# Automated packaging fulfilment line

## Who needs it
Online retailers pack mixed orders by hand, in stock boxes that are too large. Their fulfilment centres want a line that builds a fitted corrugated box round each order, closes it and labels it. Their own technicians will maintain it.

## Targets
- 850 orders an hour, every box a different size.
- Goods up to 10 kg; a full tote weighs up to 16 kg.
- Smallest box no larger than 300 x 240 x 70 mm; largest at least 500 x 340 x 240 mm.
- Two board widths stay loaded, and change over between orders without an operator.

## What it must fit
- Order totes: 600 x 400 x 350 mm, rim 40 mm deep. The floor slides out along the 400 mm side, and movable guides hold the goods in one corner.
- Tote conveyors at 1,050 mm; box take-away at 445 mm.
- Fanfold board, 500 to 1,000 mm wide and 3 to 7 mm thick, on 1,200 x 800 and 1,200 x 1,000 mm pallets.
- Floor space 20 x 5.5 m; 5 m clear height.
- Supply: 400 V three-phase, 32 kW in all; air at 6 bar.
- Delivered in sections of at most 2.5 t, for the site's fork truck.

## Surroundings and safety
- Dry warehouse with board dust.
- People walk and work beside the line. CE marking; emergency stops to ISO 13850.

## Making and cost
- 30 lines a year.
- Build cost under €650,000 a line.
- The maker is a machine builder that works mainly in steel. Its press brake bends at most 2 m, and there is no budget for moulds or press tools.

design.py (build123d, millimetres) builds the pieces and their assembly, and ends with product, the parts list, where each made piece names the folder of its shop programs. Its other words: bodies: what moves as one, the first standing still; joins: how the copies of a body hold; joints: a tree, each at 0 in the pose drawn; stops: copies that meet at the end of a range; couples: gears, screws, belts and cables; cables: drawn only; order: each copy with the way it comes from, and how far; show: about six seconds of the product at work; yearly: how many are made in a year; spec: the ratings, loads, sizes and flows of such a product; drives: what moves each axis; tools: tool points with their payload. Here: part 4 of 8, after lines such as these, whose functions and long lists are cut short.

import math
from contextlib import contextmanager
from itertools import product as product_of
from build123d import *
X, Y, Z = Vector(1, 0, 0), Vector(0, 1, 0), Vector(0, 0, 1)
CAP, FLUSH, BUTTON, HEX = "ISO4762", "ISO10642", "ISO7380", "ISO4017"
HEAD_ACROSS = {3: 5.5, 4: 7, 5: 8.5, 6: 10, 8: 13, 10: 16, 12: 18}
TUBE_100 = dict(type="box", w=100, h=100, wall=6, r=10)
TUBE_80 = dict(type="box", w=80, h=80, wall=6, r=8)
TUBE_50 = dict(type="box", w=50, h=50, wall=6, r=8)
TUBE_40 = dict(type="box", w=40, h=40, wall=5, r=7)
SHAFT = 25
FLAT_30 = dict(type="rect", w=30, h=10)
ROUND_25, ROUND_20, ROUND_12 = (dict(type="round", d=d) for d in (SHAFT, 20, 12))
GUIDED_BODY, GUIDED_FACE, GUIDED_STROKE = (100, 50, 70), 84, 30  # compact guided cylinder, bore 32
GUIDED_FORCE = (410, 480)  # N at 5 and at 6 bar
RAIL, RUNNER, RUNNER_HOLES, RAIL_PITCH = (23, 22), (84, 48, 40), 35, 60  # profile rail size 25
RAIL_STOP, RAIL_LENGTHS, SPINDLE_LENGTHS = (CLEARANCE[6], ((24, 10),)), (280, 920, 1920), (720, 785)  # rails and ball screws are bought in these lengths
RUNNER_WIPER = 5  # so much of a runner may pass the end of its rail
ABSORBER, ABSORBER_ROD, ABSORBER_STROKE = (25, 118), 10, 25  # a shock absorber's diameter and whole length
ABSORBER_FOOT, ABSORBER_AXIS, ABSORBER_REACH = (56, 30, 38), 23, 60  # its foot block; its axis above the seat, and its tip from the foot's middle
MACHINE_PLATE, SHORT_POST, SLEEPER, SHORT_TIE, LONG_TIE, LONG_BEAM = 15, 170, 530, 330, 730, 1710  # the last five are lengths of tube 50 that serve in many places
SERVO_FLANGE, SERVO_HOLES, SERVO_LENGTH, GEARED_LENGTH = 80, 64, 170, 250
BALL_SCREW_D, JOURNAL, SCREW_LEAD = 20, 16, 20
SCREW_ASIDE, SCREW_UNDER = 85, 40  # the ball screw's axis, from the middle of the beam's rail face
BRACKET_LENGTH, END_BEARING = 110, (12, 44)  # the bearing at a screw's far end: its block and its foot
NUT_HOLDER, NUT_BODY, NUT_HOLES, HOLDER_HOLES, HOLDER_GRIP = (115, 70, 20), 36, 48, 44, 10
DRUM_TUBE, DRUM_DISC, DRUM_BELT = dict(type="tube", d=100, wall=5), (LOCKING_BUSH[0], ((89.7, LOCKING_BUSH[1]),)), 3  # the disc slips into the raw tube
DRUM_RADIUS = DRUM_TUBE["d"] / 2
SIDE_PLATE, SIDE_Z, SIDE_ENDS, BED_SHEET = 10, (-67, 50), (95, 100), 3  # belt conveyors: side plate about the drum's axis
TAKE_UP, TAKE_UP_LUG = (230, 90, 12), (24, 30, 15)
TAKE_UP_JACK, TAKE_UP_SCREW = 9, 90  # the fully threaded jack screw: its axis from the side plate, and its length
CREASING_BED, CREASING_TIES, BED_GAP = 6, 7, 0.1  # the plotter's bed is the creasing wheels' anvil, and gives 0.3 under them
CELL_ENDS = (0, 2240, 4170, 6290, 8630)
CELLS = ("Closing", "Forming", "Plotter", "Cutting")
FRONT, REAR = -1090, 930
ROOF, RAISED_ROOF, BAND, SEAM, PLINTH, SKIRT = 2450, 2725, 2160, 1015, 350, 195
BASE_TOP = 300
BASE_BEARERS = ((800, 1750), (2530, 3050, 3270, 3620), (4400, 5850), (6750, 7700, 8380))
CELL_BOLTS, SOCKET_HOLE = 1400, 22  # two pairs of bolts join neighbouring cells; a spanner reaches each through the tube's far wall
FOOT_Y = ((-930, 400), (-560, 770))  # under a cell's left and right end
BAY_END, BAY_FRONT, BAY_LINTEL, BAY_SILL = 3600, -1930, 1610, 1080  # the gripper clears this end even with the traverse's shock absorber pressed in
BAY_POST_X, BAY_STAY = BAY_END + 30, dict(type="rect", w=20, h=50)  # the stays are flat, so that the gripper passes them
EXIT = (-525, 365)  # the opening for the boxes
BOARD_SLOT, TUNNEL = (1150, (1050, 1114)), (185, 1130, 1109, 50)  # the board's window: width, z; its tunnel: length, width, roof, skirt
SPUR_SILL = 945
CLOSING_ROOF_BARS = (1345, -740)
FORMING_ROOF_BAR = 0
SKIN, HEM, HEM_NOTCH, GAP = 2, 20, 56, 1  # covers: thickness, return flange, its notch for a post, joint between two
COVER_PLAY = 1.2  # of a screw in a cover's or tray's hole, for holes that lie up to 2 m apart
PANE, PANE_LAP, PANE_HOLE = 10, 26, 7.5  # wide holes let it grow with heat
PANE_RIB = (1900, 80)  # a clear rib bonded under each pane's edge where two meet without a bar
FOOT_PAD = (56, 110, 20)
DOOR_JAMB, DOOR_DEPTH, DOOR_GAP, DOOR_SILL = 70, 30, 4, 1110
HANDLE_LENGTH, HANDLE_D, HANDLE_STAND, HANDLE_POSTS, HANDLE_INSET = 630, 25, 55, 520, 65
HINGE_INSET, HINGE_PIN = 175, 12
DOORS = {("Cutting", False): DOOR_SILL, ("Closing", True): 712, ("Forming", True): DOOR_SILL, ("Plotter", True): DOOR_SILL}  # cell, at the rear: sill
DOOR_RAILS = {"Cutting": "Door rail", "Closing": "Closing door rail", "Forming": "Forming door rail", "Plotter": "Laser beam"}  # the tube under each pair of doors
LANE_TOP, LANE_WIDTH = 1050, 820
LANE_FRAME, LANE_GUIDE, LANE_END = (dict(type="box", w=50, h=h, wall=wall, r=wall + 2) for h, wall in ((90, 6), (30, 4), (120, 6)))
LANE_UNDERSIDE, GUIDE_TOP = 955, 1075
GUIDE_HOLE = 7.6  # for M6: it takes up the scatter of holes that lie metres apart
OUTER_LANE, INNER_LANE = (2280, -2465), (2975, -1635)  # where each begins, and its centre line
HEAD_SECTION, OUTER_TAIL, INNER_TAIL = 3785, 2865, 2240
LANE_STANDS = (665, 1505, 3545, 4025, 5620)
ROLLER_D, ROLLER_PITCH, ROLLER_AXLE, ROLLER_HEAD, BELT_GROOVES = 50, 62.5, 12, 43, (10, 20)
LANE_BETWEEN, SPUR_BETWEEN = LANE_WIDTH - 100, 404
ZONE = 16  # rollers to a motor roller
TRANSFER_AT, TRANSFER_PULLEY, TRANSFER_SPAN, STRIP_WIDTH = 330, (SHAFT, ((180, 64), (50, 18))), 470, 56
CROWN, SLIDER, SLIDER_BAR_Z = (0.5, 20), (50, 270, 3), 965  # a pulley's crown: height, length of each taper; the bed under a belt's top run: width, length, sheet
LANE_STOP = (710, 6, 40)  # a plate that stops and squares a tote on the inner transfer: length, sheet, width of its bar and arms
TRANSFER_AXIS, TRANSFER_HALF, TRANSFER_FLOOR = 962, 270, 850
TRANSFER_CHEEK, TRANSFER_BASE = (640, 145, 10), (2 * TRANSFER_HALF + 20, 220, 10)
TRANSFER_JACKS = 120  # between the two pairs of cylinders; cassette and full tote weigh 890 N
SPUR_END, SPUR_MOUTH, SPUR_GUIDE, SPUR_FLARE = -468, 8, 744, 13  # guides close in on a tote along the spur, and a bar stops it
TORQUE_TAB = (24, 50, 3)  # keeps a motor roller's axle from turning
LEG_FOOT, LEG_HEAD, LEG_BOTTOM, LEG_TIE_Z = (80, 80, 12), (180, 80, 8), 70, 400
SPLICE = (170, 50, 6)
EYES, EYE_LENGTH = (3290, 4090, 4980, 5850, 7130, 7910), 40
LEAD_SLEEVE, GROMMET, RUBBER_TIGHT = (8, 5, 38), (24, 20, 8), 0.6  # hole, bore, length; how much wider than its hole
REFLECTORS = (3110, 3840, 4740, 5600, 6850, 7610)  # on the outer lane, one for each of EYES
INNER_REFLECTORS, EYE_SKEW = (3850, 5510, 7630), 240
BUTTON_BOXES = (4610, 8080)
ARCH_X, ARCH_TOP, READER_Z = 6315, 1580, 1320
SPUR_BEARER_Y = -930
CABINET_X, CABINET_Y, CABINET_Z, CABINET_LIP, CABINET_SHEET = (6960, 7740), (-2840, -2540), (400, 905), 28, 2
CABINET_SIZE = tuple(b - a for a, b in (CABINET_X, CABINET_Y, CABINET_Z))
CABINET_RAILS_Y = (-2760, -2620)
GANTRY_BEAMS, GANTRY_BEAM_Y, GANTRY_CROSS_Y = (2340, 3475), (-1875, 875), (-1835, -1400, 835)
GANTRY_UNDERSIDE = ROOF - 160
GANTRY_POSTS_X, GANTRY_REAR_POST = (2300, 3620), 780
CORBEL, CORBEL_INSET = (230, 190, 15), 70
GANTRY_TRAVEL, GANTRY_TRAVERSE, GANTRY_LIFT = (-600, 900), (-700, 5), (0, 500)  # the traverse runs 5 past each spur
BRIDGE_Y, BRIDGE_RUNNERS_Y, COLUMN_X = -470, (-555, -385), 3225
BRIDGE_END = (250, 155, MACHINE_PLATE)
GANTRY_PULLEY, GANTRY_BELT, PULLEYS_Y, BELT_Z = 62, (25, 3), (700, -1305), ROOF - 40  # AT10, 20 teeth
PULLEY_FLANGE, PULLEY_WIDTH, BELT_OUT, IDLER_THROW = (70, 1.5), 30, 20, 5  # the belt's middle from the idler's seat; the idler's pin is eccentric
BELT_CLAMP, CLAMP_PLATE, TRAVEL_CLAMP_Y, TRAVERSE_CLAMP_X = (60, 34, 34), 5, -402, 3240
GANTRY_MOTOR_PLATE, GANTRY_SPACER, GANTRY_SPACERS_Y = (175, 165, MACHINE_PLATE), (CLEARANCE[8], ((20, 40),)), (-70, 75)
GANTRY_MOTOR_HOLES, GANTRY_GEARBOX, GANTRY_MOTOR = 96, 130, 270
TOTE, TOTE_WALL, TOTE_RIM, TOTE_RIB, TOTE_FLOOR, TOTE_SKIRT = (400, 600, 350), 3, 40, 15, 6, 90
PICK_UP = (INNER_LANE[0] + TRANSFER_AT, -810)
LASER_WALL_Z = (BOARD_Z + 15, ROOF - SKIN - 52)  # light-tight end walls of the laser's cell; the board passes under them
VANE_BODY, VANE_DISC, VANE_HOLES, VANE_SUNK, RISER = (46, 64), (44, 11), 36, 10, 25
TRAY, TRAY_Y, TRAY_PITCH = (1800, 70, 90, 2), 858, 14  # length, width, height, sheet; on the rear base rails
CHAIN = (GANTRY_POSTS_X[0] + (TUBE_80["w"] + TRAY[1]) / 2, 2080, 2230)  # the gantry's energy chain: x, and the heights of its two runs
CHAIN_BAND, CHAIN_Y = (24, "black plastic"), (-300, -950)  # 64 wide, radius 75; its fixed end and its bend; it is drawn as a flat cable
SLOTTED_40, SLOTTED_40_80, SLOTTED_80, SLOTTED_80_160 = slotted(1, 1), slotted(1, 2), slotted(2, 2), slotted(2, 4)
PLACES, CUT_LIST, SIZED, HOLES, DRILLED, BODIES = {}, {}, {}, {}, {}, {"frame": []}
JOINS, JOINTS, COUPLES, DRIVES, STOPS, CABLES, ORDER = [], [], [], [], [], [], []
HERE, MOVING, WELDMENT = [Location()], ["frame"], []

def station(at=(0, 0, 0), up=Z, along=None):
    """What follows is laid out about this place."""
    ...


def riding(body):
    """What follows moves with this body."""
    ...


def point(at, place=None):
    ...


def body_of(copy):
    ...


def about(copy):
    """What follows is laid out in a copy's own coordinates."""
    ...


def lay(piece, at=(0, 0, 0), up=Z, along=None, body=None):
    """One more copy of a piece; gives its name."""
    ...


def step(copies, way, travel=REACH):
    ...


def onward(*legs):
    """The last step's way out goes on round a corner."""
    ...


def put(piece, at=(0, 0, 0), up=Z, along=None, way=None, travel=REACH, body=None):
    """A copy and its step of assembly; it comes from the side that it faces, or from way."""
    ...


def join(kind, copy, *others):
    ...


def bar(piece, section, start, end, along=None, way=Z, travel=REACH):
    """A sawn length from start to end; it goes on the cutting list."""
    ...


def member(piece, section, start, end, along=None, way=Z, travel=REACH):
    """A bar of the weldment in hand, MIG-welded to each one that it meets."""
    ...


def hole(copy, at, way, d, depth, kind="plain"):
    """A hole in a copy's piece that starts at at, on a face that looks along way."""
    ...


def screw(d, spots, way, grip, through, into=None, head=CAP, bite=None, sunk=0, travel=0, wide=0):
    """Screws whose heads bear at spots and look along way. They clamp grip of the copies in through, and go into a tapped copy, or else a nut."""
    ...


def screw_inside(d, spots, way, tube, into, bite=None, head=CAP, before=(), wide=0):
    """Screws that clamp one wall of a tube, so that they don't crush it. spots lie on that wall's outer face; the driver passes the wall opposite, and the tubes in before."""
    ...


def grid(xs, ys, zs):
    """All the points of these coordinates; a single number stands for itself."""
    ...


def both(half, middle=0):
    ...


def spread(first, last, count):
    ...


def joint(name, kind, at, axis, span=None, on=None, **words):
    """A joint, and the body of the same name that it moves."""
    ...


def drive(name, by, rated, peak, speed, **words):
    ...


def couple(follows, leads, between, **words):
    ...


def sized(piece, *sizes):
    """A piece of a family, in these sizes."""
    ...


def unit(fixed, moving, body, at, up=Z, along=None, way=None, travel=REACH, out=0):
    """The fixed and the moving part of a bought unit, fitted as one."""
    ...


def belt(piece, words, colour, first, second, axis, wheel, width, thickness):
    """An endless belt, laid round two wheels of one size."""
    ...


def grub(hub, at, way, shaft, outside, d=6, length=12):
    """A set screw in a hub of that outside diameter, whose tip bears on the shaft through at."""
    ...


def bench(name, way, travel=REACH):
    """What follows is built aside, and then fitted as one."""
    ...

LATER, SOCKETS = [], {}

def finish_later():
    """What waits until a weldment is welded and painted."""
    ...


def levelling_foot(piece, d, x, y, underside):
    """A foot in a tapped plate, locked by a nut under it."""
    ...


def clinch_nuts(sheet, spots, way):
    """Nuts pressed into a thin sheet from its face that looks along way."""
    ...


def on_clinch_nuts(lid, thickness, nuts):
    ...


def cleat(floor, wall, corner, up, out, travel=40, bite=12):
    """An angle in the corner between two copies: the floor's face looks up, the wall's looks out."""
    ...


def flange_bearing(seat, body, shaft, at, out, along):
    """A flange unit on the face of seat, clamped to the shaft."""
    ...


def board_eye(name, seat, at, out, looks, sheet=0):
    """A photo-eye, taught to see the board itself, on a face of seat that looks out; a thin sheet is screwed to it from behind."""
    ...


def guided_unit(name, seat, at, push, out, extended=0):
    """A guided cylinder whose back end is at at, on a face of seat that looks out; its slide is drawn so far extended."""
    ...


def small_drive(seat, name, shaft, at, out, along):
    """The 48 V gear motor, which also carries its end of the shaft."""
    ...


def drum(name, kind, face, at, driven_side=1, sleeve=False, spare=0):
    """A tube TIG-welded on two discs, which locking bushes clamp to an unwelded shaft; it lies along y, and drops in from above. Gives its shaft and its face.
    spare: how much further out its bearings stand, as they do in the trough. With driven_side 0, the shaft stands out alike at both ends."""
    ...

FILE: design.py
def conveyor(name, title, kind, face, centres, colour, motor, spare_side=1):
    """A belt along x from the drive drum at the origin to the tail drum, with a take-up; both drums are alike. Gives its side plates."""
    inside, sides = face / 2 + 5, []
    if kind == "Wide":  # dense stainless weave reflects what the laser sends through the board, and backs the creasing wheels
        sheet, tie, spots, words = CREASING_BED, TUBE_80, spread(170, centres - 220, CREASING_TIES), "stainless compound-weave wire"
    else:
        sheet, tie, spots, words = BED_SHEET, TUBE_50, spread(250, centres - 300, 2 + (centres > 2000)), "polyurethane"
    with bench(f"{name} frame", Z, 200):
        for y in (-inside, inside + SIDE_PLATE):
            sides.append(put(f"{title} side", (0, y, 0), -Y, X, way=Z))
        top = DRUM_RADIUS - BED_GAP - sheet
        ties = [join("weld", bar(f"{kind} conveyor tie", tie, *grid(x, both(inside), top - tie["h"] / 2)), *sides) for x in spots]
        join("weld", put(f"{title} bed", (centres / 2, 0, top)), *ties)
        lugs = [join("weld", put("Take-up lug", (centres - 200, side * (inside + SIDE_PLATE), 0), -X, Z * side, way=Y * side), plate) for side, plate in zip((-1, 1), sides)]
    shaft, head = drum(name, kind, face, (0, 0, 0))
    tail_shaft, tail = drum(f"{name} tail", kind, face, (centres, 0, 0), spare_side)
    for side, plate, lug in zip((-1, 1), sides, lugs):
        out, y = Y * side, side * (inside + SIDE_PLATE)
        if side > 0:
            motor(plate, name, shaft, (0, y, 0), out, -X)
        else:
            flange_bearing(plate, name, shaft, (0, y, 0), out, X)
        slide = put("Take-up slide", (centres, y, 0), out, X)
        screw(8, grid(centres - 115, y + side * TAKE_UP[2], both(25)), out, TAKE_UP[2], [], plate, bite=10)
        flange_bearing(slide, f"{name} tail", tail_shaft, (centres, y + side * TAKE_UP[2], 0), out, X)
        jack = y + side * TAKE_UP_JACK
        hole(lug, (centres - 215, jack, 0), -X, 8, TAKE_UP_LUG[2], "tapped")
        put("Nut M8", (centres - 215, jack, 0), -X, travel=30)
        put(f"Hex screw M8x{TAKE_UP_SCREW}", (centres - 155 - TAKE_UP_SCREW, jack, 0), -X, travel=TAKE_UP_SCREW + 10)
    band = belt(f"{title} belt", f"{words} conveyor belt {face - 20} wide, closed by a hinge lacing", colour, (0, 0, 0), (centres, 0, 0), Y, 2 * DRUM_RADIUS, face - 20, DRUM_BELT)
    couple(f"{name} tail", name, (tail, head), belt=band)
    return sides


def absorber_pair(seat, reach, head=CAP, sunk=0):
    """Two shock absorbers back to back on the face z = 0 of seat, screwed from behind; their tips lie reach along x to either side."""
    pair = []
    for out in (-X, X):
        pair.append(put("Shock absorber", out * reach, Z, -out, travel=40))
        screw(6, [out * s - Z * MACHINE_PLATE for s in both(VANE_HOLES / 2, reach - ABSORBER_REACH)], -Z, MACHINE_PLATE, [seat], pair[-1], head, bite=9, sunk=sunk)
    return pair


def rail_on(beam, runners, first, last, backward=False, travel=0, start=None, stopped=True):
    """A rail along x on the face z = 0 of beam, with its runners (x, body) between two stops at first and last. Its spare length lies beyond last, or backward before first, unless it begins at start.
    A fast axis isn't stopped on its rail, which runs on for the shock absorbers' stroke."""
    across, height = RAIL_STOP[1][0]
    beyond = across if stopped else ABSORBER_STROKE - RUNNER_WIPER
    length = next(n for n in RAIL_LENGTHS if n >= last - first + 2 * beyond)
    start, stops = start or (last + beyond - length if backward else first - beyond), []
    with riding(body_of(beam)):
        rail = lay(sized(f"Rail {length}", "rail", length), (start, 0, 0))
        blocks = [lay("Runner", (x, 0, 0), body=body) for x, body in runners]
        step([rail, *blocks], Z, 60)
        free = [x for x in range(start + 40, start + length - across, RAIL_PITCH) if all(abs(x - at) > 50 for at, _ in runners)]
        screw(6, grid(sorted({*free[::5], free[-1]}), 0, RAIL[1] - 9), Z, RAIL[1] - 9, [rail], beam, bite=9, sunk=9, travel=travel)  # every fifth screw
        for x in (first - across / 2, last + across / 2) if stopped else ():
            stops.append(put("Rail stop", (x, 0, RAIL[1]), travel=50))
            screw(6, [(x, 0, RAIL[1] + height)], Z, RAIL[1] + height, [stops[-1], rail], beam, travel=travel)
    return blocks, stops


def slideway(name, beam, spots, span, sense=1, body=None, backward=False, start=None, stopped=True):
    """The rail and runners of a slide. sense: which way along x the runners go, seen from the rail, as the joint's value grows."""
    low, high = sorted(sense * q for q in span)
    blocks, stops = rail_on(beam, [(x, body or name) for x in spots], min(spots) + low - RUNNER[0] // 2, max(spots) + high + RUNNER[0] // 2, backward, start=start, stopped=stopped)
    for q, runner, stop in zip((low * sense, high * sense), (blocks[0], blocks[-1]), stops):
        STOPS.append({"joint": name, "at": q, "between": [runner, stop]})
    return blocks


def on_runners(plate, blocks, thickness=MACHINE_PLATE, head=CAP, sunk=0, travel=0):
    for runner in blocks:
        with about(runner):
            screw(6, grid(both(RUNNER_HOLES / 2), both(RUNNER_HOLES / 2), RUNNER[2] + thickness), Z, thickness, [plate], runner, head, bite=9, sunk=sunk, travel=travel)


def on_holder(plate, holder, thicker=0):
    """Countersunk screws; a plate that is thicker than the others is counterbored for cap screws."""
    head, grip = (CAP, HOLDER_GRIP) if thicker else (FLUSH, MACHINE_PLATE)
    with about(holder):
        screw(8, grid(80 + grip, both(HOLDER_HOLES / 2), NUT_HOLDER[2] / 2), X, grip, [plate], holder, head, bite=14, sunk=MACHINE_PLATE + thicker - grip)


def servo_on(seat, name, at, up, along, piece="Servo", shaft="Servo shaft"):
    length = SERVO_LENGTH if piece == "Servo" else GEARED_LENGTH
    pair = unit(piece, shaft, name, at, up, along, travel=length - 80)
    with about(pair[0]):
        screw(6, grid(both(SERVO_HOLES / 2), both(SERVO_HOLES / 2), 10), Z, 10, pair[:1], seat, bite=9, travel=length + 20)
    return pair


def ball_drive(name, beam, bearing, tip, nuts, side=-1):
    """A ball screw beside beam, from its bearing at x = bearing back to tip at least, with bracket, coupling and servo beyond.
    nuts: (x of the holder's middle, body); a second nut runs on a left-hand thread. Gives the holders."""
    tip = bearing - next(n for n in SPINDLE_LENGTHS if n >= bearing - tip)
    spin, inward, at = f"{name} screw", Y * -side, Vector(bearing, side * SCREW_ASIDE, -SCREW_UNDER)
    with riding(body_of(beam)):
        joint(spin, "hinge", at, X)
        bracket, race = unit("Motor bracket", "Support bearing", spin, at, X, inward, way=-inward, travel=40)
        screw(8, [at + X * s + inward * 33 for s in (44, 77)], -inward, SCREW_ASIDE - 73, [bracket], beam, bite=12, travel=100)
    holders = []
    with bench(f"{name} spindle", -X, 65):
        spindle = lay(sized(f"Ball screw {bearing - tip}", "ball screw", bearing - tip), at, X, body=spin)
        seats = [(Vector(x - 10 * hand, at.Y, at.Z), X * hand, body) for (x, body), hand in zip(nuts, (1, -1))]
        balls = [lay("Ball nut", seat, way, Z, body) for seat, way, body in seats]
        step([spindle, *balls], Z)
        for (seat, way, body), nut in zip(seats, balls):
            holders.append(put("Nut holder", seat, way, Z, travel=bearing - tip + 80, body=body))
            screw(6, [seat - way * 10 + Z * s for s in both(NUT_HOLES / 2)], -way, 10, [nut], holders[-1], bite=10)
    if len(nuts) == 1:  # a long screw with one nut would whip without a bearing at its far end
        end = Vector(tip, at.Y, at.Z)
        support = put("Screw end bearing", end, X, inward, way=-X, travel=20, body=body_of(beam))
        onward(-inward * 100)
        screw(8, [end - X * s + inward * 33 for s in (12, 34)], -inward, 12, [support], beam, bite=12)
    with riding(body_of(beam)):  # these come last, so that an anvil backs the race through the bracket's bore while the screw is pressed in
        coupling = put("Coupling", at + X * 40, X, travel=80, body=spin)
        pair = servo_on(bracket, spin, at + X * BRACKET_LENGTH, X, inward)
    join("clamp", coupling, spindle, pair[1])
    join("press", race, spindle)  # the unit's lock nut draws the race against the screw's shoulder
    couple(spin, name, (spindle, balls[0]), ratio=360 / SCREW_LEAD, unit=True)
    for (_, body), nut in zip(nuts[1:], balls[1:]):
        couple(body, spin, (nut, spindle), ratio=SCREW_LEAD / 360, unit=True)
    drive(name, pair, 680, 2000, 1000, brake=True)
    SOCKETS[name] = pair[0]
    return holders


# ---------------------------------------------------------------- layout: cell frames and enclosure
FRAME = {}
NEAR, FAR = FRONT + SKIN, REAR - SKIN


def machine_foot(tube, x, y, underside=BASE_TOP - 100):
    pad = join("weld", put("Foot pad", (x, y, underside), -Z), tube)
    hole(pad, (x, y, underside - FOOT_PAD[2]), -Z, 20, FOOT_PAD[2], "tapped")
    hole(tube, (x, y, underside), -Z, 22, 8 if underside > SKIRT else 60)
    LATER.append(lambda: levelling_foot("Machine foot", 20, x, y, underside - FOOT_PAD[2]))


def cell_frame(k):
    """Base, posts and roof ring of one cell, welded from tube."""
    cell, x0, x1 = CELLS[k], *CELL_ENDS[k:k + 2]
    raised = cell == "Plotter"
    base, top = BASE_TOP - 50, (RAISED_ROOF if raised else ROOF) - SKIN - 25
    WELDMENT.clear()
    for y in (NEAR + 50, FAR - 50):
        FRAME[cell, "base", y > 0] = member(f"{cell} base rail", TUBE_100, (x0, y, base), (x1, y, base))
    FRAME[cell, "end", False] = member("Base bearer", TUBE_100, (x0 + 50, NEAR + 100, base), (x0 + 50, FAR - 100, base), X)
    FRAME[cell, "end", True] = member("Base bearer", TUBE_100, (x1 - 50, FAR - 100, base), (x1 - 50, NEAR + 100, base), -X)
    for x in BASE_BEARERS[k]:
        FRAME["bearer", x] = member("Base bearer", TUBE_100, (x, NEAR + 100, base), (x, FAR - 100, base))
    left = (FRAME[cell, "end", False], x0 + 50, FOOT_Y[0]) if k else (FRAME["bearer", BASE_BEARERS[0][0]], BASE_BEARERS[0][0], FOOT_Y[1])
    for tube, x, ys in (left, (FRAME[cell, "end", True], x1 - 50, FOOT_Y[1])):
        for y in ys:
            machine_foot(tube, x, y)
    for x, y in product_of((x0 + 25, x1 - 25), (NEAR + 25, FAR - 25)):
        FRAME[cell, "post", x > x0 + 25, y > 0] = member("Tall post" if raised else "Post", TUBE_50, (x, y, BASE_TOP), (x, y, top - 25))
    if raised:
        laser_deck()
    piece, length = ("Roof cross", FAR - NEAR - 100) if cell == "Forming" else (f"{cell} roof rail", x1 - x0)
    FRAME[cell, "roof", True] = member(piece, TUBE_50, *grid(both(length / 2, (x0 + x1) / 2), FAR - 25, top))
    if cell == "Forming":
        bay_frame(x0, x1, top)
    else:
        FRAME[cell, "roof", False] = member(f"{cell} roof rail", TUBE_50, (x0, NEAR + 25, top), (x1, NEAR + 25, top))
    for x in (x0 + 25, x1 - 25)[cell == "Forming":]:
        FRAME[cell, "cross", x > x0 + 25] = member("Roof cross", TUBE_50, (x, NEAR + 50, top), (x, FAR - 50, top))
    if cell == "Closing":
        x, y = CLOSING_ROOF_BARS
        FRAME["closing bar"] = member("Roof cross", TUBE_50, (x, NEAR + 50, top), (x, FAR - 50, top))
        member("Closing roof bar", TUBE_50, (x0 + 50, y, top), (x - 25, y, top))
        member("Transfer beam", TUBE_50, (x + 25, y, top), (x1 - 50, y, top))
        for y in (EXIT[0] - 25, EXIT[1] + 25):
            FRAME["exit post", y > 0] = member("Outfeed conveyor tie", TUBE_50, *grid(x0 + 25, y, (BASE_TOP, BASE_TOP + LONG_TIE)))
    for rear, y, out in ((False, NEAR + 25, -Y), (True, FAR - 25, Y)):
        if sill := DOORS.get((cell, rear)):
            member(DOOR_RAILS[cell], TUBE_50, *grid((x0 + 50, x1 - 50), y, sill - 35), way=out)
            stop = "Infeed post" if sill == DOOR_SILL else "Bay post"  # the doors shut on a tube of the same length as these
            FRAME[cell, "door stop"] = member(stop, TUBE_50, *grid((x0 + x1) / 2, y - SKIN * rear, (sill - 10, BAND - 15)), way=out)
    FITTINGS[cell]()


def bay_frame(x0, x1, top):
    """The forming cell's front, which opens into the bay over the lanes."""
    left, right, nose = x0 + SKIN + 25, BAY_END - SKIN - 25, BAY_FRONT + SKIN + 25
    FRAME["bay post"] = member("Bay post", TUBE_50, (BAY_POST_X, NEAR + 25, SPUR_SILL + 10), (BAY_POST_X, NEAR + 25, top - 25))
    FRAME["Forming", "roof", False] = member("Short roof rail", TUBE_50, (right + 25, NEAR + 25, top), (x1, NEAR + 25, top))
    for x in (left, right):
        FRAME["bay rail", x > left] = member("Bay roof rail", TUBE_50, (x, nose + 25, top), (x, FAR - 50, top))
    FRAME["bay nose"] = member("Bay front rail", TUBE_50, (left - 25, nose, top), (right + 25, nose, top))
    for x, outward in ((left, -1), (right, 1)):
        FRAME["bay hanger", x > left] = member("Outfeed conveyor tie", TUBE_50, *grid(x, nose, (top - 25 - LONG_TIE, top - 25)), way=-Y)
        FRAME["bay stay", x > left] = member("Bay stay", BAY_STAY, *grid(x + outward * (25 - BAY_STAY["w"] / 2), FRONT - 31, (BAY_LINTEL + 10, top - 25)), X * outward, -Y)
    for y in (FORMING_ROOF_BAR, CLOSING_ROOF_BARS[1]):
        member("Forming roof bar", TUBE_50, (right + 25, y, top), (x1 - 50, y, top))


def cell_frames():
    for k in range(len(CELLS)):
        cell_frame(k)
        finish_later()
    for before, after, x in zip(CELLS, CELLS[1:], CELL_ENDS[1:]):
        ends, wall, ys = [FRAME[before, "end", True], FRAME[after, "end", False]], TUBE_100["wall"], both(CELL_BOLTS / 2, (NEAR + FAR) / 2)
        for (end, out), y, z in product_of(zip(ends, (-X, X)), ys, both(20, BASE_TOP - 50)):
            hole(end, Vector(x, y, z) + out * 100, out, SOCKET_HOLE, wall)
        screw(8, grid(x - wall, ys, both(20, BASE_TOP - 50)), -X, 2 * wall, ends, travel=140)


def cover(piece, a, b, zs, out, on):
    """A folded cover from a to b in plan, facing out. on: (tube, distance from a, height) for each screw."""
    a, run, d = Vector(*a), Vector(*b) - Vector(*a), 6 if "panel" in piece else 5
    sized(piece, "cover", round(run.length - 2 * GAP), zs[1] - zs[0] - GAP)
    copy = put(piece, a + run / 2 + Z * zs[0], Z, Z.cross(out), way=out)
    for tube in dict.fromkeys(t for t, _, _ in on):
        spots = [a + run.normalized() * (s % run.length) + Z * z for t, s, z in on if t == tube]
        screw(d, spots, out, SKIN, [copy], tube, BUTTON, wide=d + COVER_PLAY)
    return copy


def on_posts(first, last, zs, inset=25):
    return [(tube, s, z) for tube, s in ((first, inset), (last, -inset)) for z in (zs[0] + 80, zs[1] - 80)]


def on_rail(tube, z):
    return [(tube, s, z) for s in (200, -200)]


def pane(piece, xs, ys, z, tubes, rib=None):
    """A clear roof pane over the opening xs, ys, screwed to the tubes at its two ends; rib is the x of a rib under it."""
    sized(piece, "pane", xs[1] - xs[0] + 2 * PANE_LAP, ys[1] - ys[0] + 2 * PANE_LAP)
    at = (sum(xs) / 2, sum(ys) / 2, z)
    if rib:
        with bench(f"ribbed pane {rib}", Z):
            copy = put(piece, at)
            join("glue", put("Pane rib", (rib - PANE / 2, at[1], z - PANE_RIB[1]), X, Y, way=-Z), copy)
    else:
        copy = put(piece, at)
    for tube, y in zip(tubes, (ys[0] - 13, ys[1] + 13)):
        spots = grid((xs[0] + 90, xs[1] - 90), y, z + PANE)
        for spot in spots:
            hole(copy, spot, Z, PANE_HOLE, PANE)
        screw(5, spots, Z, PANE, [], tube, BUTTON, bite=6)


def enclosure():
    lower, upper, band, plinth = (PLINTH, SEAM), (SEAM, BAND), (BAND, ROOF + GAP), (SKIRT, PLINTH)
    for cell, x0, x1 in zip(CELLS, CELL_ENDS, CELL_ENDS[1:]):
        roof = RAISED_ROOF if cell == "Plotter" else ROOF
        for rear, y, out in ((True, REAR, Y), (False, FRONT, -Y)):
            a, b, posts = (x0, y), (x1, y), (FRAME[cell, "post", False, rear], FRAME[cell, "post", True, rear])
            cover(f"{cell} plinth", a, b, plinth, out, on_rail(FRAME[cell, "base", rear], BASE_TOP - 50))
            seam = {"Forming": SPUR_SILL, "Cutting": DOOR_SILL - 62}.get(cell, SEAM)
            piece = f"{cell} lower panel"
            if rear and (cell, rear) in DOORS:
                piece, seam = f"{cell} sill panel", DOORS[cell, rear] - 62
            FRAME[cell, "lower", rear] = cover(piece, a, b, (PLINTH, seam), out, on_posts(*posts, (PLINTH, seam)))
            if cell == "Forming" and not rear:
                cover("Narrow panel", (BAY_POST_X - 25, y), b, (SPUR_SILL, BAND), out, on_posts(FRAME["bay post"], posts[1], (SPUR_SILL, BAND)))
                cover("Narrow band", (BAY_POST_X - 25, y), b, band, out, on_rail(FRAME[cell, "roof", rear], ROOF - 27))
                continue
            if (cell, rear) in DOORS:
                doors(cell, x0, x1, y, out, DOORS[cell, rear], posts)
            else:
                FRAME[cell, "upper", rear] = cover("Duct panel" if cell == "Plotter" else f"{cell} upper panel", a, b, (seam, BAND), out, on_posts(*posts, (seam, BAND)))
            FRAME[cell, "band", rear] = cover(f"{cell} band", a, b, (BAND, roof + GAP), out, on_rail(FRAME[cell, "roof", rear], roof - 27))
    for cell, right, x, out in (("Closing", False, -SKIN, -X), ("Cutting", True, CELL_ENDS[-1] + SKIN, X)):
        a, b, posts = (x, NEAR), (x, FAR), (FRAME[cell, "post", right, False], FRAME[cell, "post", right, True])
        cover("End band", a, b, band, out, on_rail(FRAME[cell, "cross", right], ROOF - 27))
        if right:
            FRAME["entry panel"] = cover("Entry panel", a, b, upper, out, on_posts(*posts, upper))
            cover("Entry sill panel", a, b, lower, out, on_posts(*posts, lower))
            cover("End plinth", a, b, plinth, out, on_rail(FRAME[cell, "end", right], BASE_TOP - 50))
            continue
        cover("Exit panel", a, b, upper, out, on_posts(*posts, upper))
        for a, b, pair in ((a, (x, EXIT[0]), (posts[0], FRAME["exit post", False])), ((x, EXIT[1]), b, (FRAME["exit post", True], posts[1]))):
            cover("Exit side panel", a, b, lower, out, on_posts(*pair, lower))
            cover("Exit plinth", a, b, plinth, out, on_rail(FRAME[cell, "end", right], BASE_TOP - 50))
    for right, x, out in ((False, CELL_ENDS[2] - SKIN, -X), (True, CELL_ENDS[3] + SKIN, X)):
        cover("Raised end band", (x, NEAR), (x, FAR), (ROOF + PANE, RAISED_ROOF + GAP), out, on_rail(FRAME["Plotter", "cross", right], RAISED_ROOF - 27))
    for right, x, out in ((False, CELL_ENDS[1], -X), (True, BAY_END, X)):
        a, b = (x, BAY_FRONT + SKIN), (x, FRONT - 6)
        on = [(tube, s, z) for tube, s in ((FRAME["bay hanger", right], 25), (FRAME["bay stay", right], -25)) for z in (BAY_LINTEL + 80, BAND - 80)]
        cover("Bay right panel" if right else "Bay left panel", a, b, (BAY_LINTEL if right else BAY_SILL, BAND), out, on)
        cover("Bay side band", a, b, band, out, on_rail(FRAME["bay rail", right], ROOF - 27))
    a, b = (CELL_ENDS[1], BAY_FRONT), (BAY_END, BAY_FRONT)
    cover("Bay front panel", a, b, (BAY_LINTEL, BAND), -Y, on_posts(FRAME["bay hanger", False], FRAME["bay hanger", True], (BAY_LINTEL, BAND), 25 + SKIN))
    cover("Bay front band", a, b, band, -Y, on_rail(FRAME["bay nose"], ROOF - 27))


def roof_panes():
    ys, x = (NEAR + 50, FAR - 50), CLOSING_ROOF_BARS[0]
    halves = []
    for cell, x0, x1 in zip(CELLS[2:], CELL_ENDS[2:], CELL_ENDS[3:]):
        left, right = both(PANE_LAP + 1, (x0 + x1) // 2)
        halves += [(f"{cell} pane", cell, (x0 + 52, left), left + PANE), (f"{cell} pane", cell, (right, x1 - 52), right - PANE)]
    for piece, cell, xs, *rib in (("Exit pane", "Closing", (50, x - 27)), ("Press pane", "Closing", (x + 27, CELL_ENDS[1] - 50)), ("Forming pane", "Forming", (BAY_END, CELL_ENDS[2] - 50)), *halves):
        pane(piece, xs, ys, (RAISED_ROOF if cell == "Plotter" else ROOF) - SKIN, (FRAME[cell, "roof", False], FRAME[cell, "roof", True]), *rib)


def doors(cell, x0, x1, face, out, sill, posts):
    """A cell's double door; one leaf is the other turned upside down. The front one has jambs; those at the rear lie flush between the posts."""
    front, middle = cell == "Cutting", (sill + BAND) / 2
    side, face = (DOOR_JAMB, face) if front else (TUBE_50["w"], FAR)
    width, height = (x1 - x0 - 2 * side - 3 * DOOR_GAP) / 2, BAND - sill - 2 * DOOR_GAP
    piece = sized("Door" if front else f"{cell} door", "door", width, height)
    for hand, post, edge, inward in (("left", posts[0], x0, X), ("right", posts[1], x1, -X)):
        name = f"{hand} door" if front else f"{cell.lower()} {hand} door"
        with station((edge, face, middle), out, inward):
            jambs = [put(sized("Door jamb", "jamb", BAND - sill - 2 * GAP), (side / 2, 0, -SKIN))] if front else []
            pin = side + DOOR_GAP / 2
            heights, at = both((BAND - sill) / 2 - HINGE_INSET), side + DOOR_GAP + width - HANDLE_INSET
            joint(name, "hinge", (pin, heights[0], 6), -Y, (0, 90))
            with riding(name), bench(name, Z):
                door = put(piece, (side + DOOR_GAP, 0, 0), Y, X)
                screw(5, grid(at - 4, both(18), 0), Z, SKIN, [door], put("Door tag", (at - 4, 0, -SKIN), -Z), BUTTON)
                screw(8, grid(at, both(HANDLE_POSTS / 2), -SKIN), -Z, SKIN, [door], put("Door handle", (at, 0, 0), Z, Y), bite=12)
            hinges = [unit("Hinge leaf", "Hinge wing", name, (pin, y, 0)) for y in heights]
            JOINTS[-1]["holds_by"] = list(hinges[0])
            STOPS.extend([{"joint": name, "at": 0, "between": [door, FRAME[cell, "door stop"]]}, {"joint": name, "at": 90, "between": [hinges[0][0], door]}])
            for (leaf, _), y in zip(hinges, heights):
                screw(6, grid(pin - 37, both(16, y), 5), Z, 5 + SKIN * front, [leaf, *jambs], post)
            for (_, wing), y in zip(hinges, heights):
                screw(5, grid(pin + 23, both(16, y), 5), Z, 5 + SKIN, [wing, door], head=BUTTON)


def laser_walls():
    """Two walls that keep scattered light and smoke in the laser's cell. On each an eye finds the blank's edge.."""
    for name, cell, right, x, out in (("blank leaves", "Forming", True, CELL_ENDS[2] - 50 - SKIN, -X), ("blank arrives", "Cutting", False, CELL_ENDS[3] + 50 + SKIN, X)):
        posts = FRAME[cell, "post", right, False], FRAME[cell, "post", right, True]
        wall = cover("Laser wall panel", (x, NEAR), (x, FAR), LASER_WALL_Z, out, on_posts(*posts, LASER_WALL_Z))
        board_eye(name, wall, (x, (NEAR + FAR) / 2, LASER_WALL_Z[0] + 35), out, -Z, SKIN)


def entry_tunnel():
    x, z, panel = CELL_ENDS[-1], TUNNEL[2], FRAME["entry panel"]
    tunnel = put("Entry tunnel", (x, 0, z), travel=400)
    onward(-X * 100)
    screw(5, grid(x + SKIN, (-450, -150, 150, 450), z + 40), X, 2 * SKIN, [panel, tunnel], head=BUTTON)
    board_eye("web at the knife", panel, (x + SKIN, 0, z + 100), X, -Z, SKIN)
    onward(-X * 80)
    grommet(panel, (x + SKIN, 0, z + 190), X)


# ---------------------------------------------------------------- layout: tote lanes
ROLLER_AXIS = LANE_TOP - ROLLER_D / 2
LANES = {}

def roller_bed(title, kind, length, spots, seats):
    """Two frames along x with rollers between them. The far frame goes on first, the near one last; seats() screws each down."""
    between = LANE_BETWEEN if kind == "Lane" else SPUR_BETWEEN
    side, middle = between / 2 + 25, LANE_UNDERSIDE + LANE_FRAME["h"] / 2
    names = [f"{title} {hand}frame" for hand in (("near ", "far ") if kind == "Lane" else ("", ""))]
    far = bar(names[1], LANE_FRAME, (0, side, middle), (length, side, middle), Y, travel=150)
    seats(far, side)
    count = round(len(spots) / ZONE)
    n = len(spots) // count
    spots = spots[:n * count]
    zones = [spots[k:k + n] for k in range(0, len(spots), n)]
    rollers = []
    for zone in zones:
        for x in zone:
            at = (x, -between / 2, ROLLER_AXIS)
            if x == zone[-1]:
                name = joint(f"{kind.lower()} zone {len(PLACES.get(f'{kind} motor roller', [])) + 1}", "hinge", (x, 0, ROLLER_AXIS), Y)
                pair = unit(f"{kind} motor axle", f"{kind} motor roller", name, at, Y, way=-Y, travel=30)
                onward(Z * 150)
                screw(5, [(x, between / 2 - TORQUE_TAB[2], ROLLER_AXIS - TORQUE_TAB[1] + 8)], -Y, TORQUE_TAB[2], pair[:1], far, BUTTON)
                onward(-X * 60, Z * 150)
                drive(name, pair, 2, 4, 1150)
                LANES.setdefault((title, "motors"), []).append(pair[0])
            else:
                rollers.append(lay(f"{kind} roller", at, Y))
    step(rollers, -Y, 30)
    onward(Z * 150)
    for zone in zones:  # each roller drives the next by a short belt, in the two grooves by turns
        for k, pair in enumerate(zip(zone, zone[1:])):
            ends = grid(pair, between / 2 - BELT_GROOVES[k % 2], ROLLER_AXIS)
            belt(f"Zone belt {int(pair[1] - pair[0])}", "elastic ribbed belt PJ 3", "black rubber", *ends, Y, ROLLER_HEAD, 8, 2)
    near = bar(names[0], LANE_FRAME, (0, -side, middle), (length, -side, middle), Y, way=-Y, travel=10)
    onward(Z * 150)
    seats(near, -side)
    for x in spots:
        hole(far, (x, between / 2, ROLLER_AXIS), -Y, ROLLER_AXLE + 0.5, LANE_FRAME["wall"])
        hole(near, (x, -between / 2, ROLLER_AXIS), Y, ROLLER_AXLE + 0.5, LANE_FRAME["wall"])
    return near, far


def pitched(first, last):
    return [first + k * ROLLER_PITCH for k in range(int((last - first) / ROLLER_PITCH) + 1)]


def lane_stand(x):
    """Two slotted legs on levelling feet, and their tie, which the second stand goes without; gives the head plates and the tie."""
    heads, legs, top = {}, [], LANE_UNDERSIDE - LEG_HEAD[2]
    for y in both(LANE_WIDTH / 2 - 40):
        leg = bar("Lane leg", SLOTTED_80, (x, y, LEG_BOTTOM + LEG_FOOT[2]), (x, y, top))
        cores = [(x + s, y + s) for s in both(20)]
        sole = put("Leg foot plate", (x, y, LEG_BOTTOM), way=-Z, travel=40)
        screw(8, [(*core, LEG_BOTTOM) for core in cores], -Z, LEG_FOOT[2], [sole], leg, FLUSH, bite=13)
        hole(sole, (x, y, LEG_BOTTOM), -Z, 12, LEG_FOOT[2], "tapped")
        levelling_foot("Leg foot", 12, x, y, LEG_BOTTOM)
        heads[y > 0] = put("Leg head plate", (x, y, top))
        screw(8, [(*core, LANE_UNDERSIDE) for core in cores], Z, LEG_HEAD[2], [heads[y > 0]], leg, FLUSH, bite=13)
        legs.append(leg)
    if x == LANE_STANDS[1]:
        return heads, None
    tie = bar("Leg tie", SLOTTED_40_80, (x, 80 - LANE_WIDTH / 2, LEG_TIE_Z), (x, LANE_WIDTH / 2 - 80, LEG_TIE_Z), X, way=X)
    for leg, y, out in zip(legs, both(LANE_WIDTH / 2), (-Y, Y)):
        screw(8, grid(x, y, both(20, LEG_TIE_Z)), out, 80, [leg], tie, bite=16)
    return heads, tie


def splice(first, second, at, along, reach=(45, 45)):
    """A plate under two frames that meet."""
    at = Vector(*at, LANE_UNDERSIDE)
    put("Splice plate", at, -Z, along, travel=40)
    for frame, s in ((first, -reach[0]), (second, reach[1])):
        screw(6, [at + along * s - Z * SPLICE[2]], -Z, SPLICE[2], [], frame, bite=6)


def guide_on(piece, frame, xs, y):
    z = GUIDE_TOP - LANE_GUIDE["h"] / 2
    guide = bar(piece, LANE_GUIDE, (xs[0], y, z), (xs[1], y, z), Y)
    screw_inside(6, grid((xs[0] + 100, sum(xs) / 2, xs[1] - 100), y, GUIDE_TOP - LANE_GUIDE["h"]), Z, guide, frame, 6, BUTTON, wide=GUIDE_HOLE)
    return guide


def short_guide(frame, start, run):
    middle = start + Z * (LANE_GUIDE["h"] / 2)
    guide = bar("Spur guide", LANE_GUIDE, middle, middle + run * SPUR_GUIDE, Z.cross(run))
    screw_inside(6, [start + run * s for s in (110, 430)], Z, guide, frame, 6, BUTTON)
    return guide


def spur_guides(frames):
    """Two guides on a spur, about the origin, that close in along x from a flared mouth to the tote's width."""
    z, guides = GUIDE_TOP - LANE_GUIDE["h"], []
    for frame, side in zip(frames, (-1, 1)):
        run = Vector(math.sqrt(SPUR_GUIDE ** 2 - SPUR_FLARE ** 2), -side * SPUR_FLARE).normalized()
        guides.append(short_guide(frame, Vector(SPUR_GUIDE / 2, side * (SPUR_BETWEEN / 2 + 25), z) - run * SPUR_GUIDE, run))
    return guides


def lane(title, origin, tail):
    side = LANE_WIDTH / 2 - 25
    with station((*origin, 0)):
        stands = {x: lane_stand(x) for x in LANE_STANDS}
        LANES[title, "ties"] = [stands[x][1] for x in LANE_STANDS]
        open_spots = [TRANSFER_AT + 2 * ROLLER_PITCH * k for k in range(-2, 3)]
        head_spots = open_spots + pitched(open_spots[-1] + ROLLER_PITCH, HEAD_SECTION - 15)
        for part, start, length, spots in (("Head", 0, HEAD_SECTION, head_spots), (f"{title} tail", HEAD_SECTION, tail, pitched(40, tail - 10))):

            def seats(frame, y):
                for x, (heads, _) in stands.items():
                    if start < x < start + length:
                        screw(6, grid(both(68, x - start), y, LANE_UNDERSIDE - LEG_HEAD[2]), -Z, LEG_HEAD[2], [heads[y > 0]], frame, bite=6)

            with station((start, 0, 0)):
                frames = LANES[title, "frames", start > 0] = roller_bed(part, "Lane", length, spots, seats)
                gate = 0 if start else 2 * TRANSFER_AT - 40
                LANES[title, "guides", start > 0] = guide_on(f"{part} guide", frames[0], (0, length), -side), guide_on(f"{part} guide" if start else "Gate guide", frames[1], (gate, length), side)
        for k, y in enumerate(both(side)):
            splice(LANES[title, "frames", False][k], LANES[title, "frames", True][k], (HEAD_SECTION, y), X)
        with station((TRANSFER_AT, 0, 0)):
            transfer(f"{title.lower()} transfer", LANES[title, "frames", False])


def transfer(name, frames):
    """Four belts between the rollers, on a cassette that four cylinders lift."""
    side, lift, floor = LANE_WIDTH / 2 - 25, f"{name} lift", TRANSFER_FLOOR - TRANSFER_BASE[2]
    back, face = floor - GUIDED_FACE - GUIDED_STROKE, TRANSFER_PULLEY[1][0][1]
    strips, pulleys = [ROLLER_PITCH * k for k in (-3, -1, 1, 3)], {}
    with bench(f"{name} unit", -Z, 250):
        WELDMENT.clear()
        low = LANE_UNDERSIDE - SPLICE[2] - SHORT_POST
        beam = member("Transfer beam", TUBE_50, (50, -side - 25, low - 25), (50, side + 25, low - 25))
        for y in both(side):
            hanger = member("Short post", TUBE_50, (50, y, low), (50, y, LANE_UNDERSIDE - SPLICE[2]))
            join("weld", put("Splice plate", (50, y, LANE_UNDERSIDE - SPLICE[2])), hanger)
        joint(lift, "slide", (0, 0, back), Z, (-GUIDED_STROKE, 0))
        seats = list(product_of(both(TRANSFER_JACKS / 2), (-X, X)))
        jacks = [guided_unit(lift, beam, Vector(50, y, back) + out * 25, Z, out, extended=GUIDED_STROKE) for y, out in seats]
        drive(lift, jacks[0], *(len(jacks) * force for force in GUIDED_FORCE), 400)
        SOCKETS[lift], SOCKETS[lift, "all"] = jacks[0][0], [body for body, _ in jacks]
        with riding(lift):
            with bench(f"{name} cassette", Z):
                base = put("Transfer base", (0, 0, floor))
                cheeks = [join("weld", put("Transfer cheek", (x, 0, TRANSFER_FLOOR), X, Y, way=Z), base) for x in (-TRANSFER_HALF - 5, TRANSFER_HALF - 5)]
                bearer = join("weld", bar("Sleeper", TUBE_50, *grid(both(SLEEPER / 2), 0, SLIDER_BAR_Z)), *cheeks)
                for x in strips:
                    join("weld", put("Transfer slider", (x, 0, SLIDER_BAR_Z + 25)), bearer)
            for (y, out), (_, slide) in zip(seats, jacks):
                screw(6, grid(50 + 50 * out.X, both(19, y), TRANSFER_FLOOR), Z, TRANSFER_BASE[2], [base], slide, bite=9)
            for body, y in ((name, -TRANSFER_SPAN / 2), (f"{name} tail", TRANSFER_SPAN / 2)):
                joint(body, "hinge", (0, y, TRANSFER_AXIS), X)
                with riding(body), bench(f"{body} spool", Z, 200):
                    shaft = bar("Transfer shaft", ROUND_25, (-TRANSFER_HALF - 45, y, TRANSFER_AXIS), (TRANSFER_HALF + 55, y, TRANSFER_AXIS))
                    for x in strips:
                        pulleys[body, x] = put("Transfer pulley", (x - face / 2, y, TRANSFER_AXIS), X, travel=600)
                        grub(pulleys[body, x], (x + face / 2 + 9, y, TRANSFER_AXIS), -Z, SHAFT, 50)
                flange_bearing(cheeks[0], body, shaft, (-TRANSFER_HALF - 5, y, TRANSFER_AXIS), -X, Y)
                if body == name:
                    small_drive(cheeks[1], name, shaft, (TRANSFER_HALF + 5, y, TRANSFER_AXIS), X, Y)
                else:
                    flange_bearing(cheeks[1], body, shaft, (TRANSFER_HALF + 5, y, TRANSFER_AXIS), X, Y)
            for x in strips:
                strip = belt("Transfer belt", "polyurethane transfer belt 56 wide, welded in place with 3% stretch", "#4f9a68 rubber", (x, -TRANSFER_SPAN / 2, TRANSFER_AXIS), (x, TRANSFER_SPAN / 2, TRANSFER_AXIS), X, TRANSFER_PULLEY[1][0][0], STRIP_WIDTH, 2)
                couple(f"{name} tail", name, (pulleys[f"{name} tail", x], pulleys[name, x]), belt=strip)
    for frame, y in zip(frames, both(side)):
        screw(6, grid(both(58, 50), y, LANE_UNDERSIDE - SPLICE[2]), -Z, SPLICE[2], [], frame, bite=6)


def lanes():
    lane("Inner", INNER_LANE, INNER_TAIL)
    lane("Outer", OUTER_LANE, OUTER_TAIL)
    inner, outer, side = LANES["Inner", "frames", False], LANES["Outer", "frames", False], LANE_WIDTH / 2
    splice(outer[1], inner[0], (5200, (OUTER_LANE[1] + INNER_LANE[1]) / 2), Y, (30, 30))
    spurs = {}
    for title, (x, y), frames in (("Return", OUTER_LANE, outer), ("Infeed", INNER_LANE, inner)):
        x, start = x + TRANSFER_AT, y + side + 5

        def seats(frame, across):
            screw_inside(6, grid(both(15, SPUR_BEARER_Y - start), across, LANE_UNDERSIDE), Z, frame, FRAME["spur bearer"], 6)

        with station((x, start, 0), Z, Y):
            spurs[title] = roller_bed(f"{title} spur", "Spur", SPUR_END - start, pitched(35, SPUR_END - start - 25), seats)
            sense = 1 if title == "Infeed" else -1  # the way that the totes go
            with station((SPUR_MOUTH + SPUR_GUIDE / 2, 0, 0), Z, X * sense):
                LANES[title, "spur"] = spurs[title], spur_guides(spurs[title][::sense])
            if title == "Infeed":
                face, half = PICK_UP[1] + TOTE[1] / 2 + 4 - start, SPUR_BETWEEN / 2 + 50
                middle, thickness = face + FLAT_30["w"] / 2, FLAT_30["h"]
                stop = bar("Tote stop", FLAT_30, *grid(middle, both(half), GUIDE_TOP + thickness / 2), X)
                for guide in LANES[title, "spur"][1]:
                    with about(guide):
                        screw(4, grid(both(10), LANE_GUIDE["h"] / 2 + thickness, middle - SPUR_MOUTH), Y, thickness, [stop], guide, bite=4)
        splice(frames[1], spurs[title][1], (x - SPUR_BETWEEN / 2 - 25, start), Y, (30, 45))
    z, spur_sides = LANE_UNDERSIDE + LANE_END["h"] / 2, both(SPUR_BETWEEN / 2 + 25, OUTER_LANE[0] + TRANSFER_AT)
    for piece, (x, y), stop, frames, k in (("Lane fascia", OUTER_LANE, FRONT - 5, outer, 1), ("Lane end rail", INNER_LANE, INNER_LANE[1] + side, inner, 0)):
        rail = bar(piece, LANE_END, (x - 25, y - side, z), (x - 25, stop, z), way=-X if k else Z)
        splice(rail, frames[0], (x + 30, y - side + 25), X, (55, 30))
        if k:
            short_guide(rail, Vector(x - 25, y - SPUR_GUIDE / 2, GUIDE_TOP), Y)
        ends = sorted(((x - 25, rail), (spur_sides[1 - k], spurs["Return"][k])))
        splice(ends[0][1], ends[1][1], ((ends[0][0] + ends[1][0]) / 2, -1500), X, [(ends[1][0] - ends[0][0]) / 2] * 2)
    with station((*INNER_LANE, GUIDE_TOP)):
        length, sheet, width = LANE_STOP
        stop = put("Lane stop")
        screw(6, grid((-36, -14), both((length - width) / 2), sheet), Z, sheet, [stop], rail, bite=6)
        board_eye("tote at the stop", stop, (TRANSFER_AT - TOTE[0] / 2 - 25, 0, sheet), Z, X)
    lane_sensors()
    lane_cabinet()


def light_barrier(guide, frame, at, facing, target):
    """A photo-eye on a guide, aimed at its reflector on the guide facing; gives the point where its lead goes down into the frame."""
    aim = (Vector(*target) - Vector(*at)).normalized()
    with station((*at, GUIDE_TOP), Z, aim):
        hole(guide, (6, 0, 0), Z, LEAD_SLEEVE[0], LANE_GUIDE["h"])
        hole(frame, (6, 0, -LANE_GUIDE["h"]), Z, LEAD_SLEEVE[0], LANE_FRAME["wall"])
        join("press", put("Lead sleeve", (6, 0, 0)), guide)
        screw(4, [(-10, 0, 12)], Z, 12, [put("Photo-eye")], guide, bite=4)
    with station((*target, GUIDE_TOP), Z, -aim):
        screw(4, [(-4, 0, 12)], Z, 12, [put("Reflector")], facing, bite=4)
    return Vector(*at, GUIDE_TOP) + aim * 6


def lane_part(title, kind, x, far):
    return LANES[title, kind, x > (INNER_LANE if title == "Inner" else OUTER_LANE)[0] + HEAD_SECTION][far]


def button_box(seat, at, out, sheet=0):
    """Stop and start buttons on a face of seat that looks out; gives the point where their lead leaves through it."""
    slope = Vector(0, -1, 2).normalized()
    with station(at, Z, Z.cross(out)):
        parts = [lay("Button box"), lay("Stop button", (-35, -50, -25), slope), lay("Start button", (35, -50, -25), slope)]
        step(parts, -Y)
        screw(5, grid(both(55), -5, 28), -Y, 5 + sheet, [parts[0], seat] if sheet else parts[:1], None if sheet else seat, BUTTON, bite=5)
        hole(seat, (0, 0, 28), -Y, 10, sheet or LANE_FRAME["wall"])
        return Vector(point((0, 0, 28)))


def lane_sensors():
    """Light barriers across both lanes and the infeed spur, button boxes and the measuring arch."""
    (inner_near, inner_far), outer_near = both(LANE_WIDTH / 2 - 25, INNER_LANE[1]), OUTER_LANE[1] - LANE_WIDTH / 2 + 25
    LANES["Outer", "eyes"] = [light_barrier(lane_part("Inner", "guides", x, False), lane_part("Inner", "frames", x, False), (x, inner_near),
                                            lane_part("Outer", "guides", to, False), (to, outer_near)) for x, to in zip(EYES, REFLECTORS)]
    LANES["Inner", "eyes"] = [light_barrier(lane_part("Inner", "guides", to + EYE_SKEW, True), lane_part("Inner", "frames", to + EYE_SKEW, True), (to + EYE_SKEW, inner_far),
                                            lane_part("Inner", "guides", to, False), (to, inner_near)) for to in INNER_REFLECTORS]
    (frames, guides), y = LANES["Infeed", "spur"], PICK_UP[1] + TOTE[1] / 2 - 50
    left, right = both(SPUR_BETWEEN / 2 + 27, PICK_UP[0])
    LANES["Infeed", "eyes"] = [light_barrier(guides[1], frames[1], (left, y), guides[0], (right, y - 40))]
    for x in BUTTON_BOXES:
        button_box(LANES["Outer", "frames", x > OUTER_LANE[0] + HEAD_SECTION][0], (x, outer_near - 25, LANE_UNDERSIDE), -Y)
    with station((ARCH_X, INNER_LANE[1], 0)):
        ys = both(LANE_WIDTH / 2 - 25)
        posts = [bar("Arch post", SLOTTED_40, (0, y, GUIDE_TOP), (0, y, ARCH_TOP - 40)) for y in ys]
        lintel = bar("Arch lintel", SLOTTED_40, (0, ys[0] - 20, ARCH_TOP - 20), (0, ys[1] + 20, ARCH_TOP - 20))
        for post, y, frame, guide in zip(posts, ys, LANES["Inner", "frames", False], LANES["Inner", "guides", False]):
            screw_inside(8, [(0, y, GUIDE_TOP)], -Z, guide, post, 16, before=[frame])
            screw(8, [(0, y, ARCH_TOP)], Z, 40, [lintel], post, bite=16)
        screw(8, grid(0, both(200), ARCH_TOP), Z, 40, [lintel], put("Measuring bar", (0, 0, ARCH_TOP - 40), -Z, way=-X))
        screw(8, grid(20, ys[0], both(25, READER_Z)), X, 40, posts[:1], put("Code reader", (-20, ys[0], READER_Z), -X, Y))


def lane_cabinet():
    """The cabinet under the outer lane, on two rails between the last stands."""
    ties, xs = LANES["Outer", "ties"][-2:], [OUTER_LANE[0] + x for x in LANE_STANDS[-2:]]
    rails, z = [], CABINET_Z[0] - 20
    for y in CABINET_RAILS_Y:
        rails.append(bar("Cabinet rail", SLOTTED_40, (xs[0] + 20, y, z), (xs[1] - 20, y, z), way=-Z))
        for tie, x, out in zip(ties, xs, (-X, X)):
            screw(8, [Vector(x, y, z) + out * 20], out, 40, [tie], rails[-1], bite=16)
    length, depth, height = CABINET_SIZE
    with station((CABINET_X[0], CABINET_Y[0], CABINET_Z[0])):
        with bench("cabinet", -Y, 500):
            shell = LANES["cabinet"] = put("Cabinet shell")
            for x, out in ((0, -X), (length, X)):
                join("weld", put("Cabinet end", (x, depth / 2, height / 2), out, Y), shell)
            LANES["cabinet nuts"] = clinch_nuts(shell, grid((60, length - 60), CABINET_SHEET, (17, height - 17)), Y)
        for rail, y in zip(rails, CABINET_RAILS_Y):
            screw(8, grid((100, length - 100), y - CABINET_Y[0], -40), -Z, 40 + CABINET_SHEET, [rail, shell])


def cabinet_door():
    length, _, height = CABINET_SIZE
    with station((CABINET_X[0], CABINET_Y[0], CABINET_Z[0])):
        on_clinch_nuts(put("Cabinet door", (length / 2, 0, height / 2), -Y), CABINET_SHEET, LANES["cabinet nuts"])


# ---------------------------------------------------------------- layout: tote gantry and totes
def gantry_posts():
    """Four posts with corbels in the forming cell's frame, and the bearer of the two spurs."""
    top = GANTRY_UNDERSIDE - CORBEL[2]
    for (side, inward), x, beam in zip(enumerate((X, -X)), GANTRY_POSTS_X, GANTRY_BEAMS):
        for y in (SPUR_BEARER_Y, GANTRY_REAR_POST):
            post = FRAME["gantry post", side, y > 0] = member("Gantry post", TUBE_80, (x, y, BASE_TOP), (x, y, top), way=X)
            FRAME["corbel", side, y > 0] = join("weld", put("Corbel", Vector(beam, y, top) - inward * CORBEL_INSET, Z, inward, way=X), post)
    z = LANE_UNDERSIDE - 40
    FRAME["spur bearer"] = member("Spur bearer", TUBE_80, (GANTRY_POSTS_X[0] + 40, SPUR_BEARER_Y, z), (GANTRY_POSTS_X[1] - 40, SPUR_BEARER_Y, z))
    member("Bay post tie", TUBE_40, (BAY_POST_X, NEAR + 50, 1600), (BAY_POST_X, SPUR_BEARER_Y - 40, 1600), way=-X)


def idler(name, seat, at, out):
    """The idler that tensions a belt, which runs along its x."""
    joint(name, "hinge", at, out)
    pin, pulley = unit("Idler pin", "Idler pulley", name, at, out, travel=50)
    with about(pin):
        screw(8, [(0, IDLER_THROW, 2 * BELT_OUT)], Z, 2 * BELT_OUT, [pin], seat, bite=8)
    return pulley


def belt_clamp(seat, thickness, head):
    """A clamp on the face z = 0 of seat, for a belt along x whose teeth look toward -y."""
    clamp = put("Belt clamp", way=Y, travel=100)
    screw(6, grid(both(20), -10, -thickness), -Z, thickness, [seat], clamp, head, bite=9)
    return clamp


def pinch_belt(clamp):
    """Two set screws press the plate on the belt's back, and so its teeth into the clamp."""
    back = GANTRY_BELT[1] / 2 + CLAMP_PLATE
    with about(clamp), riding(body_of(clamp)):
        put("Clamp plate", way=X, travel=BELT_CLAMP[0] + 30)
        for x in both(15):
            grub(clamp, (x, 0, BELT_OUT), Y, 2 * back, BELT_CLAMP[1])


def belt_axis(name, clamp, pair, pulley, tail, band, rated, peak):
    """The servo's pulley turns the toothed belt, which the clamp fixes to the slide."""
    join("clamp", pulley, pair[1])
    pinch_belt(clamp)
    couple(f"{name} pulley", name, (pulley, clamp), ratio=-360 / (20 * 10))  # the belt lies between pulley and clamp, and its teeth aren't drawn
    couple(f"{name} idler", f"{name} pulley", (tail, pulley), belt=band)
    drive(name, pair, rated, peak, 2000)


def gantry():
    (left, right), middle = GANTRY_BEAMS, ROOF - 80
    beams = []
    for side, x in enumerate(GANTRY_BEAMS):
        beams.append(bar("Gantry beam", SLOTTED_80_160, (x, GANTRY_BEAM_Y[0], middle), (x, GANTRY_BEAM_Y[1], middle), travel=200))
        for y in (SPUR_BEARER_Y, GANTRY_REAR_POST):
            screw(10, grid(x, both(70, y), GANTRY_UNDERSIDE - 15), -Z, 15, [FRAME["corbel", side, y > 0]], beams[-1], bite=10)
    for y in GANTRY_CROSS_Y:
        cross = bar("Gantry cross beam", SLOTTED_80, (left + 40, y, ROOF - 40), (right - 40, y, ROOF - 40))
        for beam, x, out in ((beams[0], left + 40, X), (beams[1], right - 40, -X)):
            cleat(cross, beam, (x, y, ROOF - 80), -Z, out)
    joint("gantry travel", "slide", (left + 40, BRIDGE_Y, middle - 40), Y, GANTRY_TRAVEL, after={"gantry lift": 200})
    runners, strikers = [], []
    for beam, x, out in ((beams[0], left + 40, X), (beams[1], right - 40, -X)):
        with station((x, 0, middle - 40), out, Y):
            runners.append(slideway("gantry travel", beam, BRIDGE_RUNNERS_Y, GANTRY_TRAVEL, backward=True, stopped=False))
        for end, side in zip(GANTRY_TRAVEL, (-1, 1)):  # the blocks that the bridge's shock absorbers meet
            with station((x, BRIDGE_Y + end + side * (BRIDGE_END[0] + VANE_BODY[1]) / 2, BELT_Z), out, Z):
                strikers.append(put("Actuator riser"))
                screw(6, grid(0, both(VANE_HOLES / 2), RISER), Z, RISER, strikers[-1:], beam, bite=12)
    face, (motor_y, idler_y) = right - 80, PULLEYS_Y
    joint("gantry travel pulley", "hinge", (face, motor_y, BELT_Z), X)
    with bench("gantry motor", -X, 40):
        seat = put("Gantry motor plate", (face - MACHINE_PLATE, motor_y, BELT_Z), X, Y)
        with station((face - MACHINE_PLATE, motor_y, BELT_Z), -X, Z):
            parts = lay("Gantry gearbox"), lay("Gantry shaft", body="gantry travel pulley"), lay("Gantry motor")
            step(parts, Z)
            screw(8, grid(both(GANTRY_MOTOR_HOLES / 2), both(GANTRY_MOTOR_HOLES / 2), 12), Z, 12, parts[:1], seat, bite=12)
        pulley = put("Drive pulley", (face + BELT_OUT - PULLEY_WIDTH / 2, motor_y, BELT_Z), X, body="gantry travel pulley")
    SOCKETS["gantry travel"] = parts[2]
    for y, (z, way) in product_of([motor_y + s for s in GANTRY_SPACERS_Y], ((middle - 40, -Z), (BELT_Z, Z))):
        screw(8, [(face - MACHINE_PLATE, y, z)], -X, MACHINE_PLATE + 40, [seat, put("Gantry spacer", (face, y, z), X, way=way, travel=25)], beams[1], HEX)
    tail = idler("gantry travel idler", beams[1], (right - 40, idler_y, BELT_Z), -X)
    with riding("gantry travel"):
        clamp, absorbers = gantry_bridge(runners, left + 80, face)
    STOPS.extend({"joint": "gantry travel", "at": end, "between": pair} for end, *pair in zip(2 * GANTRY_TRAVEL, absorbers, strikers))
    band = belt("Travel belt", "toothed belt 25 AT10, steel cord", "white rubber", *grid(face + BELT_OUT, PULLEYS_Y, BELT_Z), X, GANTRY_PULLEY, *GANTRY_BELT)
    belt_axis("gantry travel", clamp, parts[:2], pulley, tail, band, 940, 1400)  # the drive holds the peak to what the belt's teeth bear
    chain_tray()


def chain_tray():
    """The tray on the two left posts, in which the travel's energy chain rolls."""
    (x, low, _), (_, width, height, sheet), ys = CHAIN, TRAY, (SPUR_BEARER_Y, GANTRY_REAR_POST)
    floor = low - CHAIN_BAND[0] / 2 - sheet
    tray = put("Cable tray", (x, sum(ys) / 2, floor), Z, Y, way=X)
    for y in ys:
        spots = grid(x - width / 2 + sheet, both(20, y), floor + height / 2 - HEAD_ACROSS[8])
        for _, at, z in spots:
            hole(tray, (x + width / 2, at, z), X, HEAD_ACROSS[8], sheet)
        screw(5, spots, X, sheet, [tray], FRAME["gantry post", 0, y > 0], BUTTON, wide=5 + COVER_PLAY)
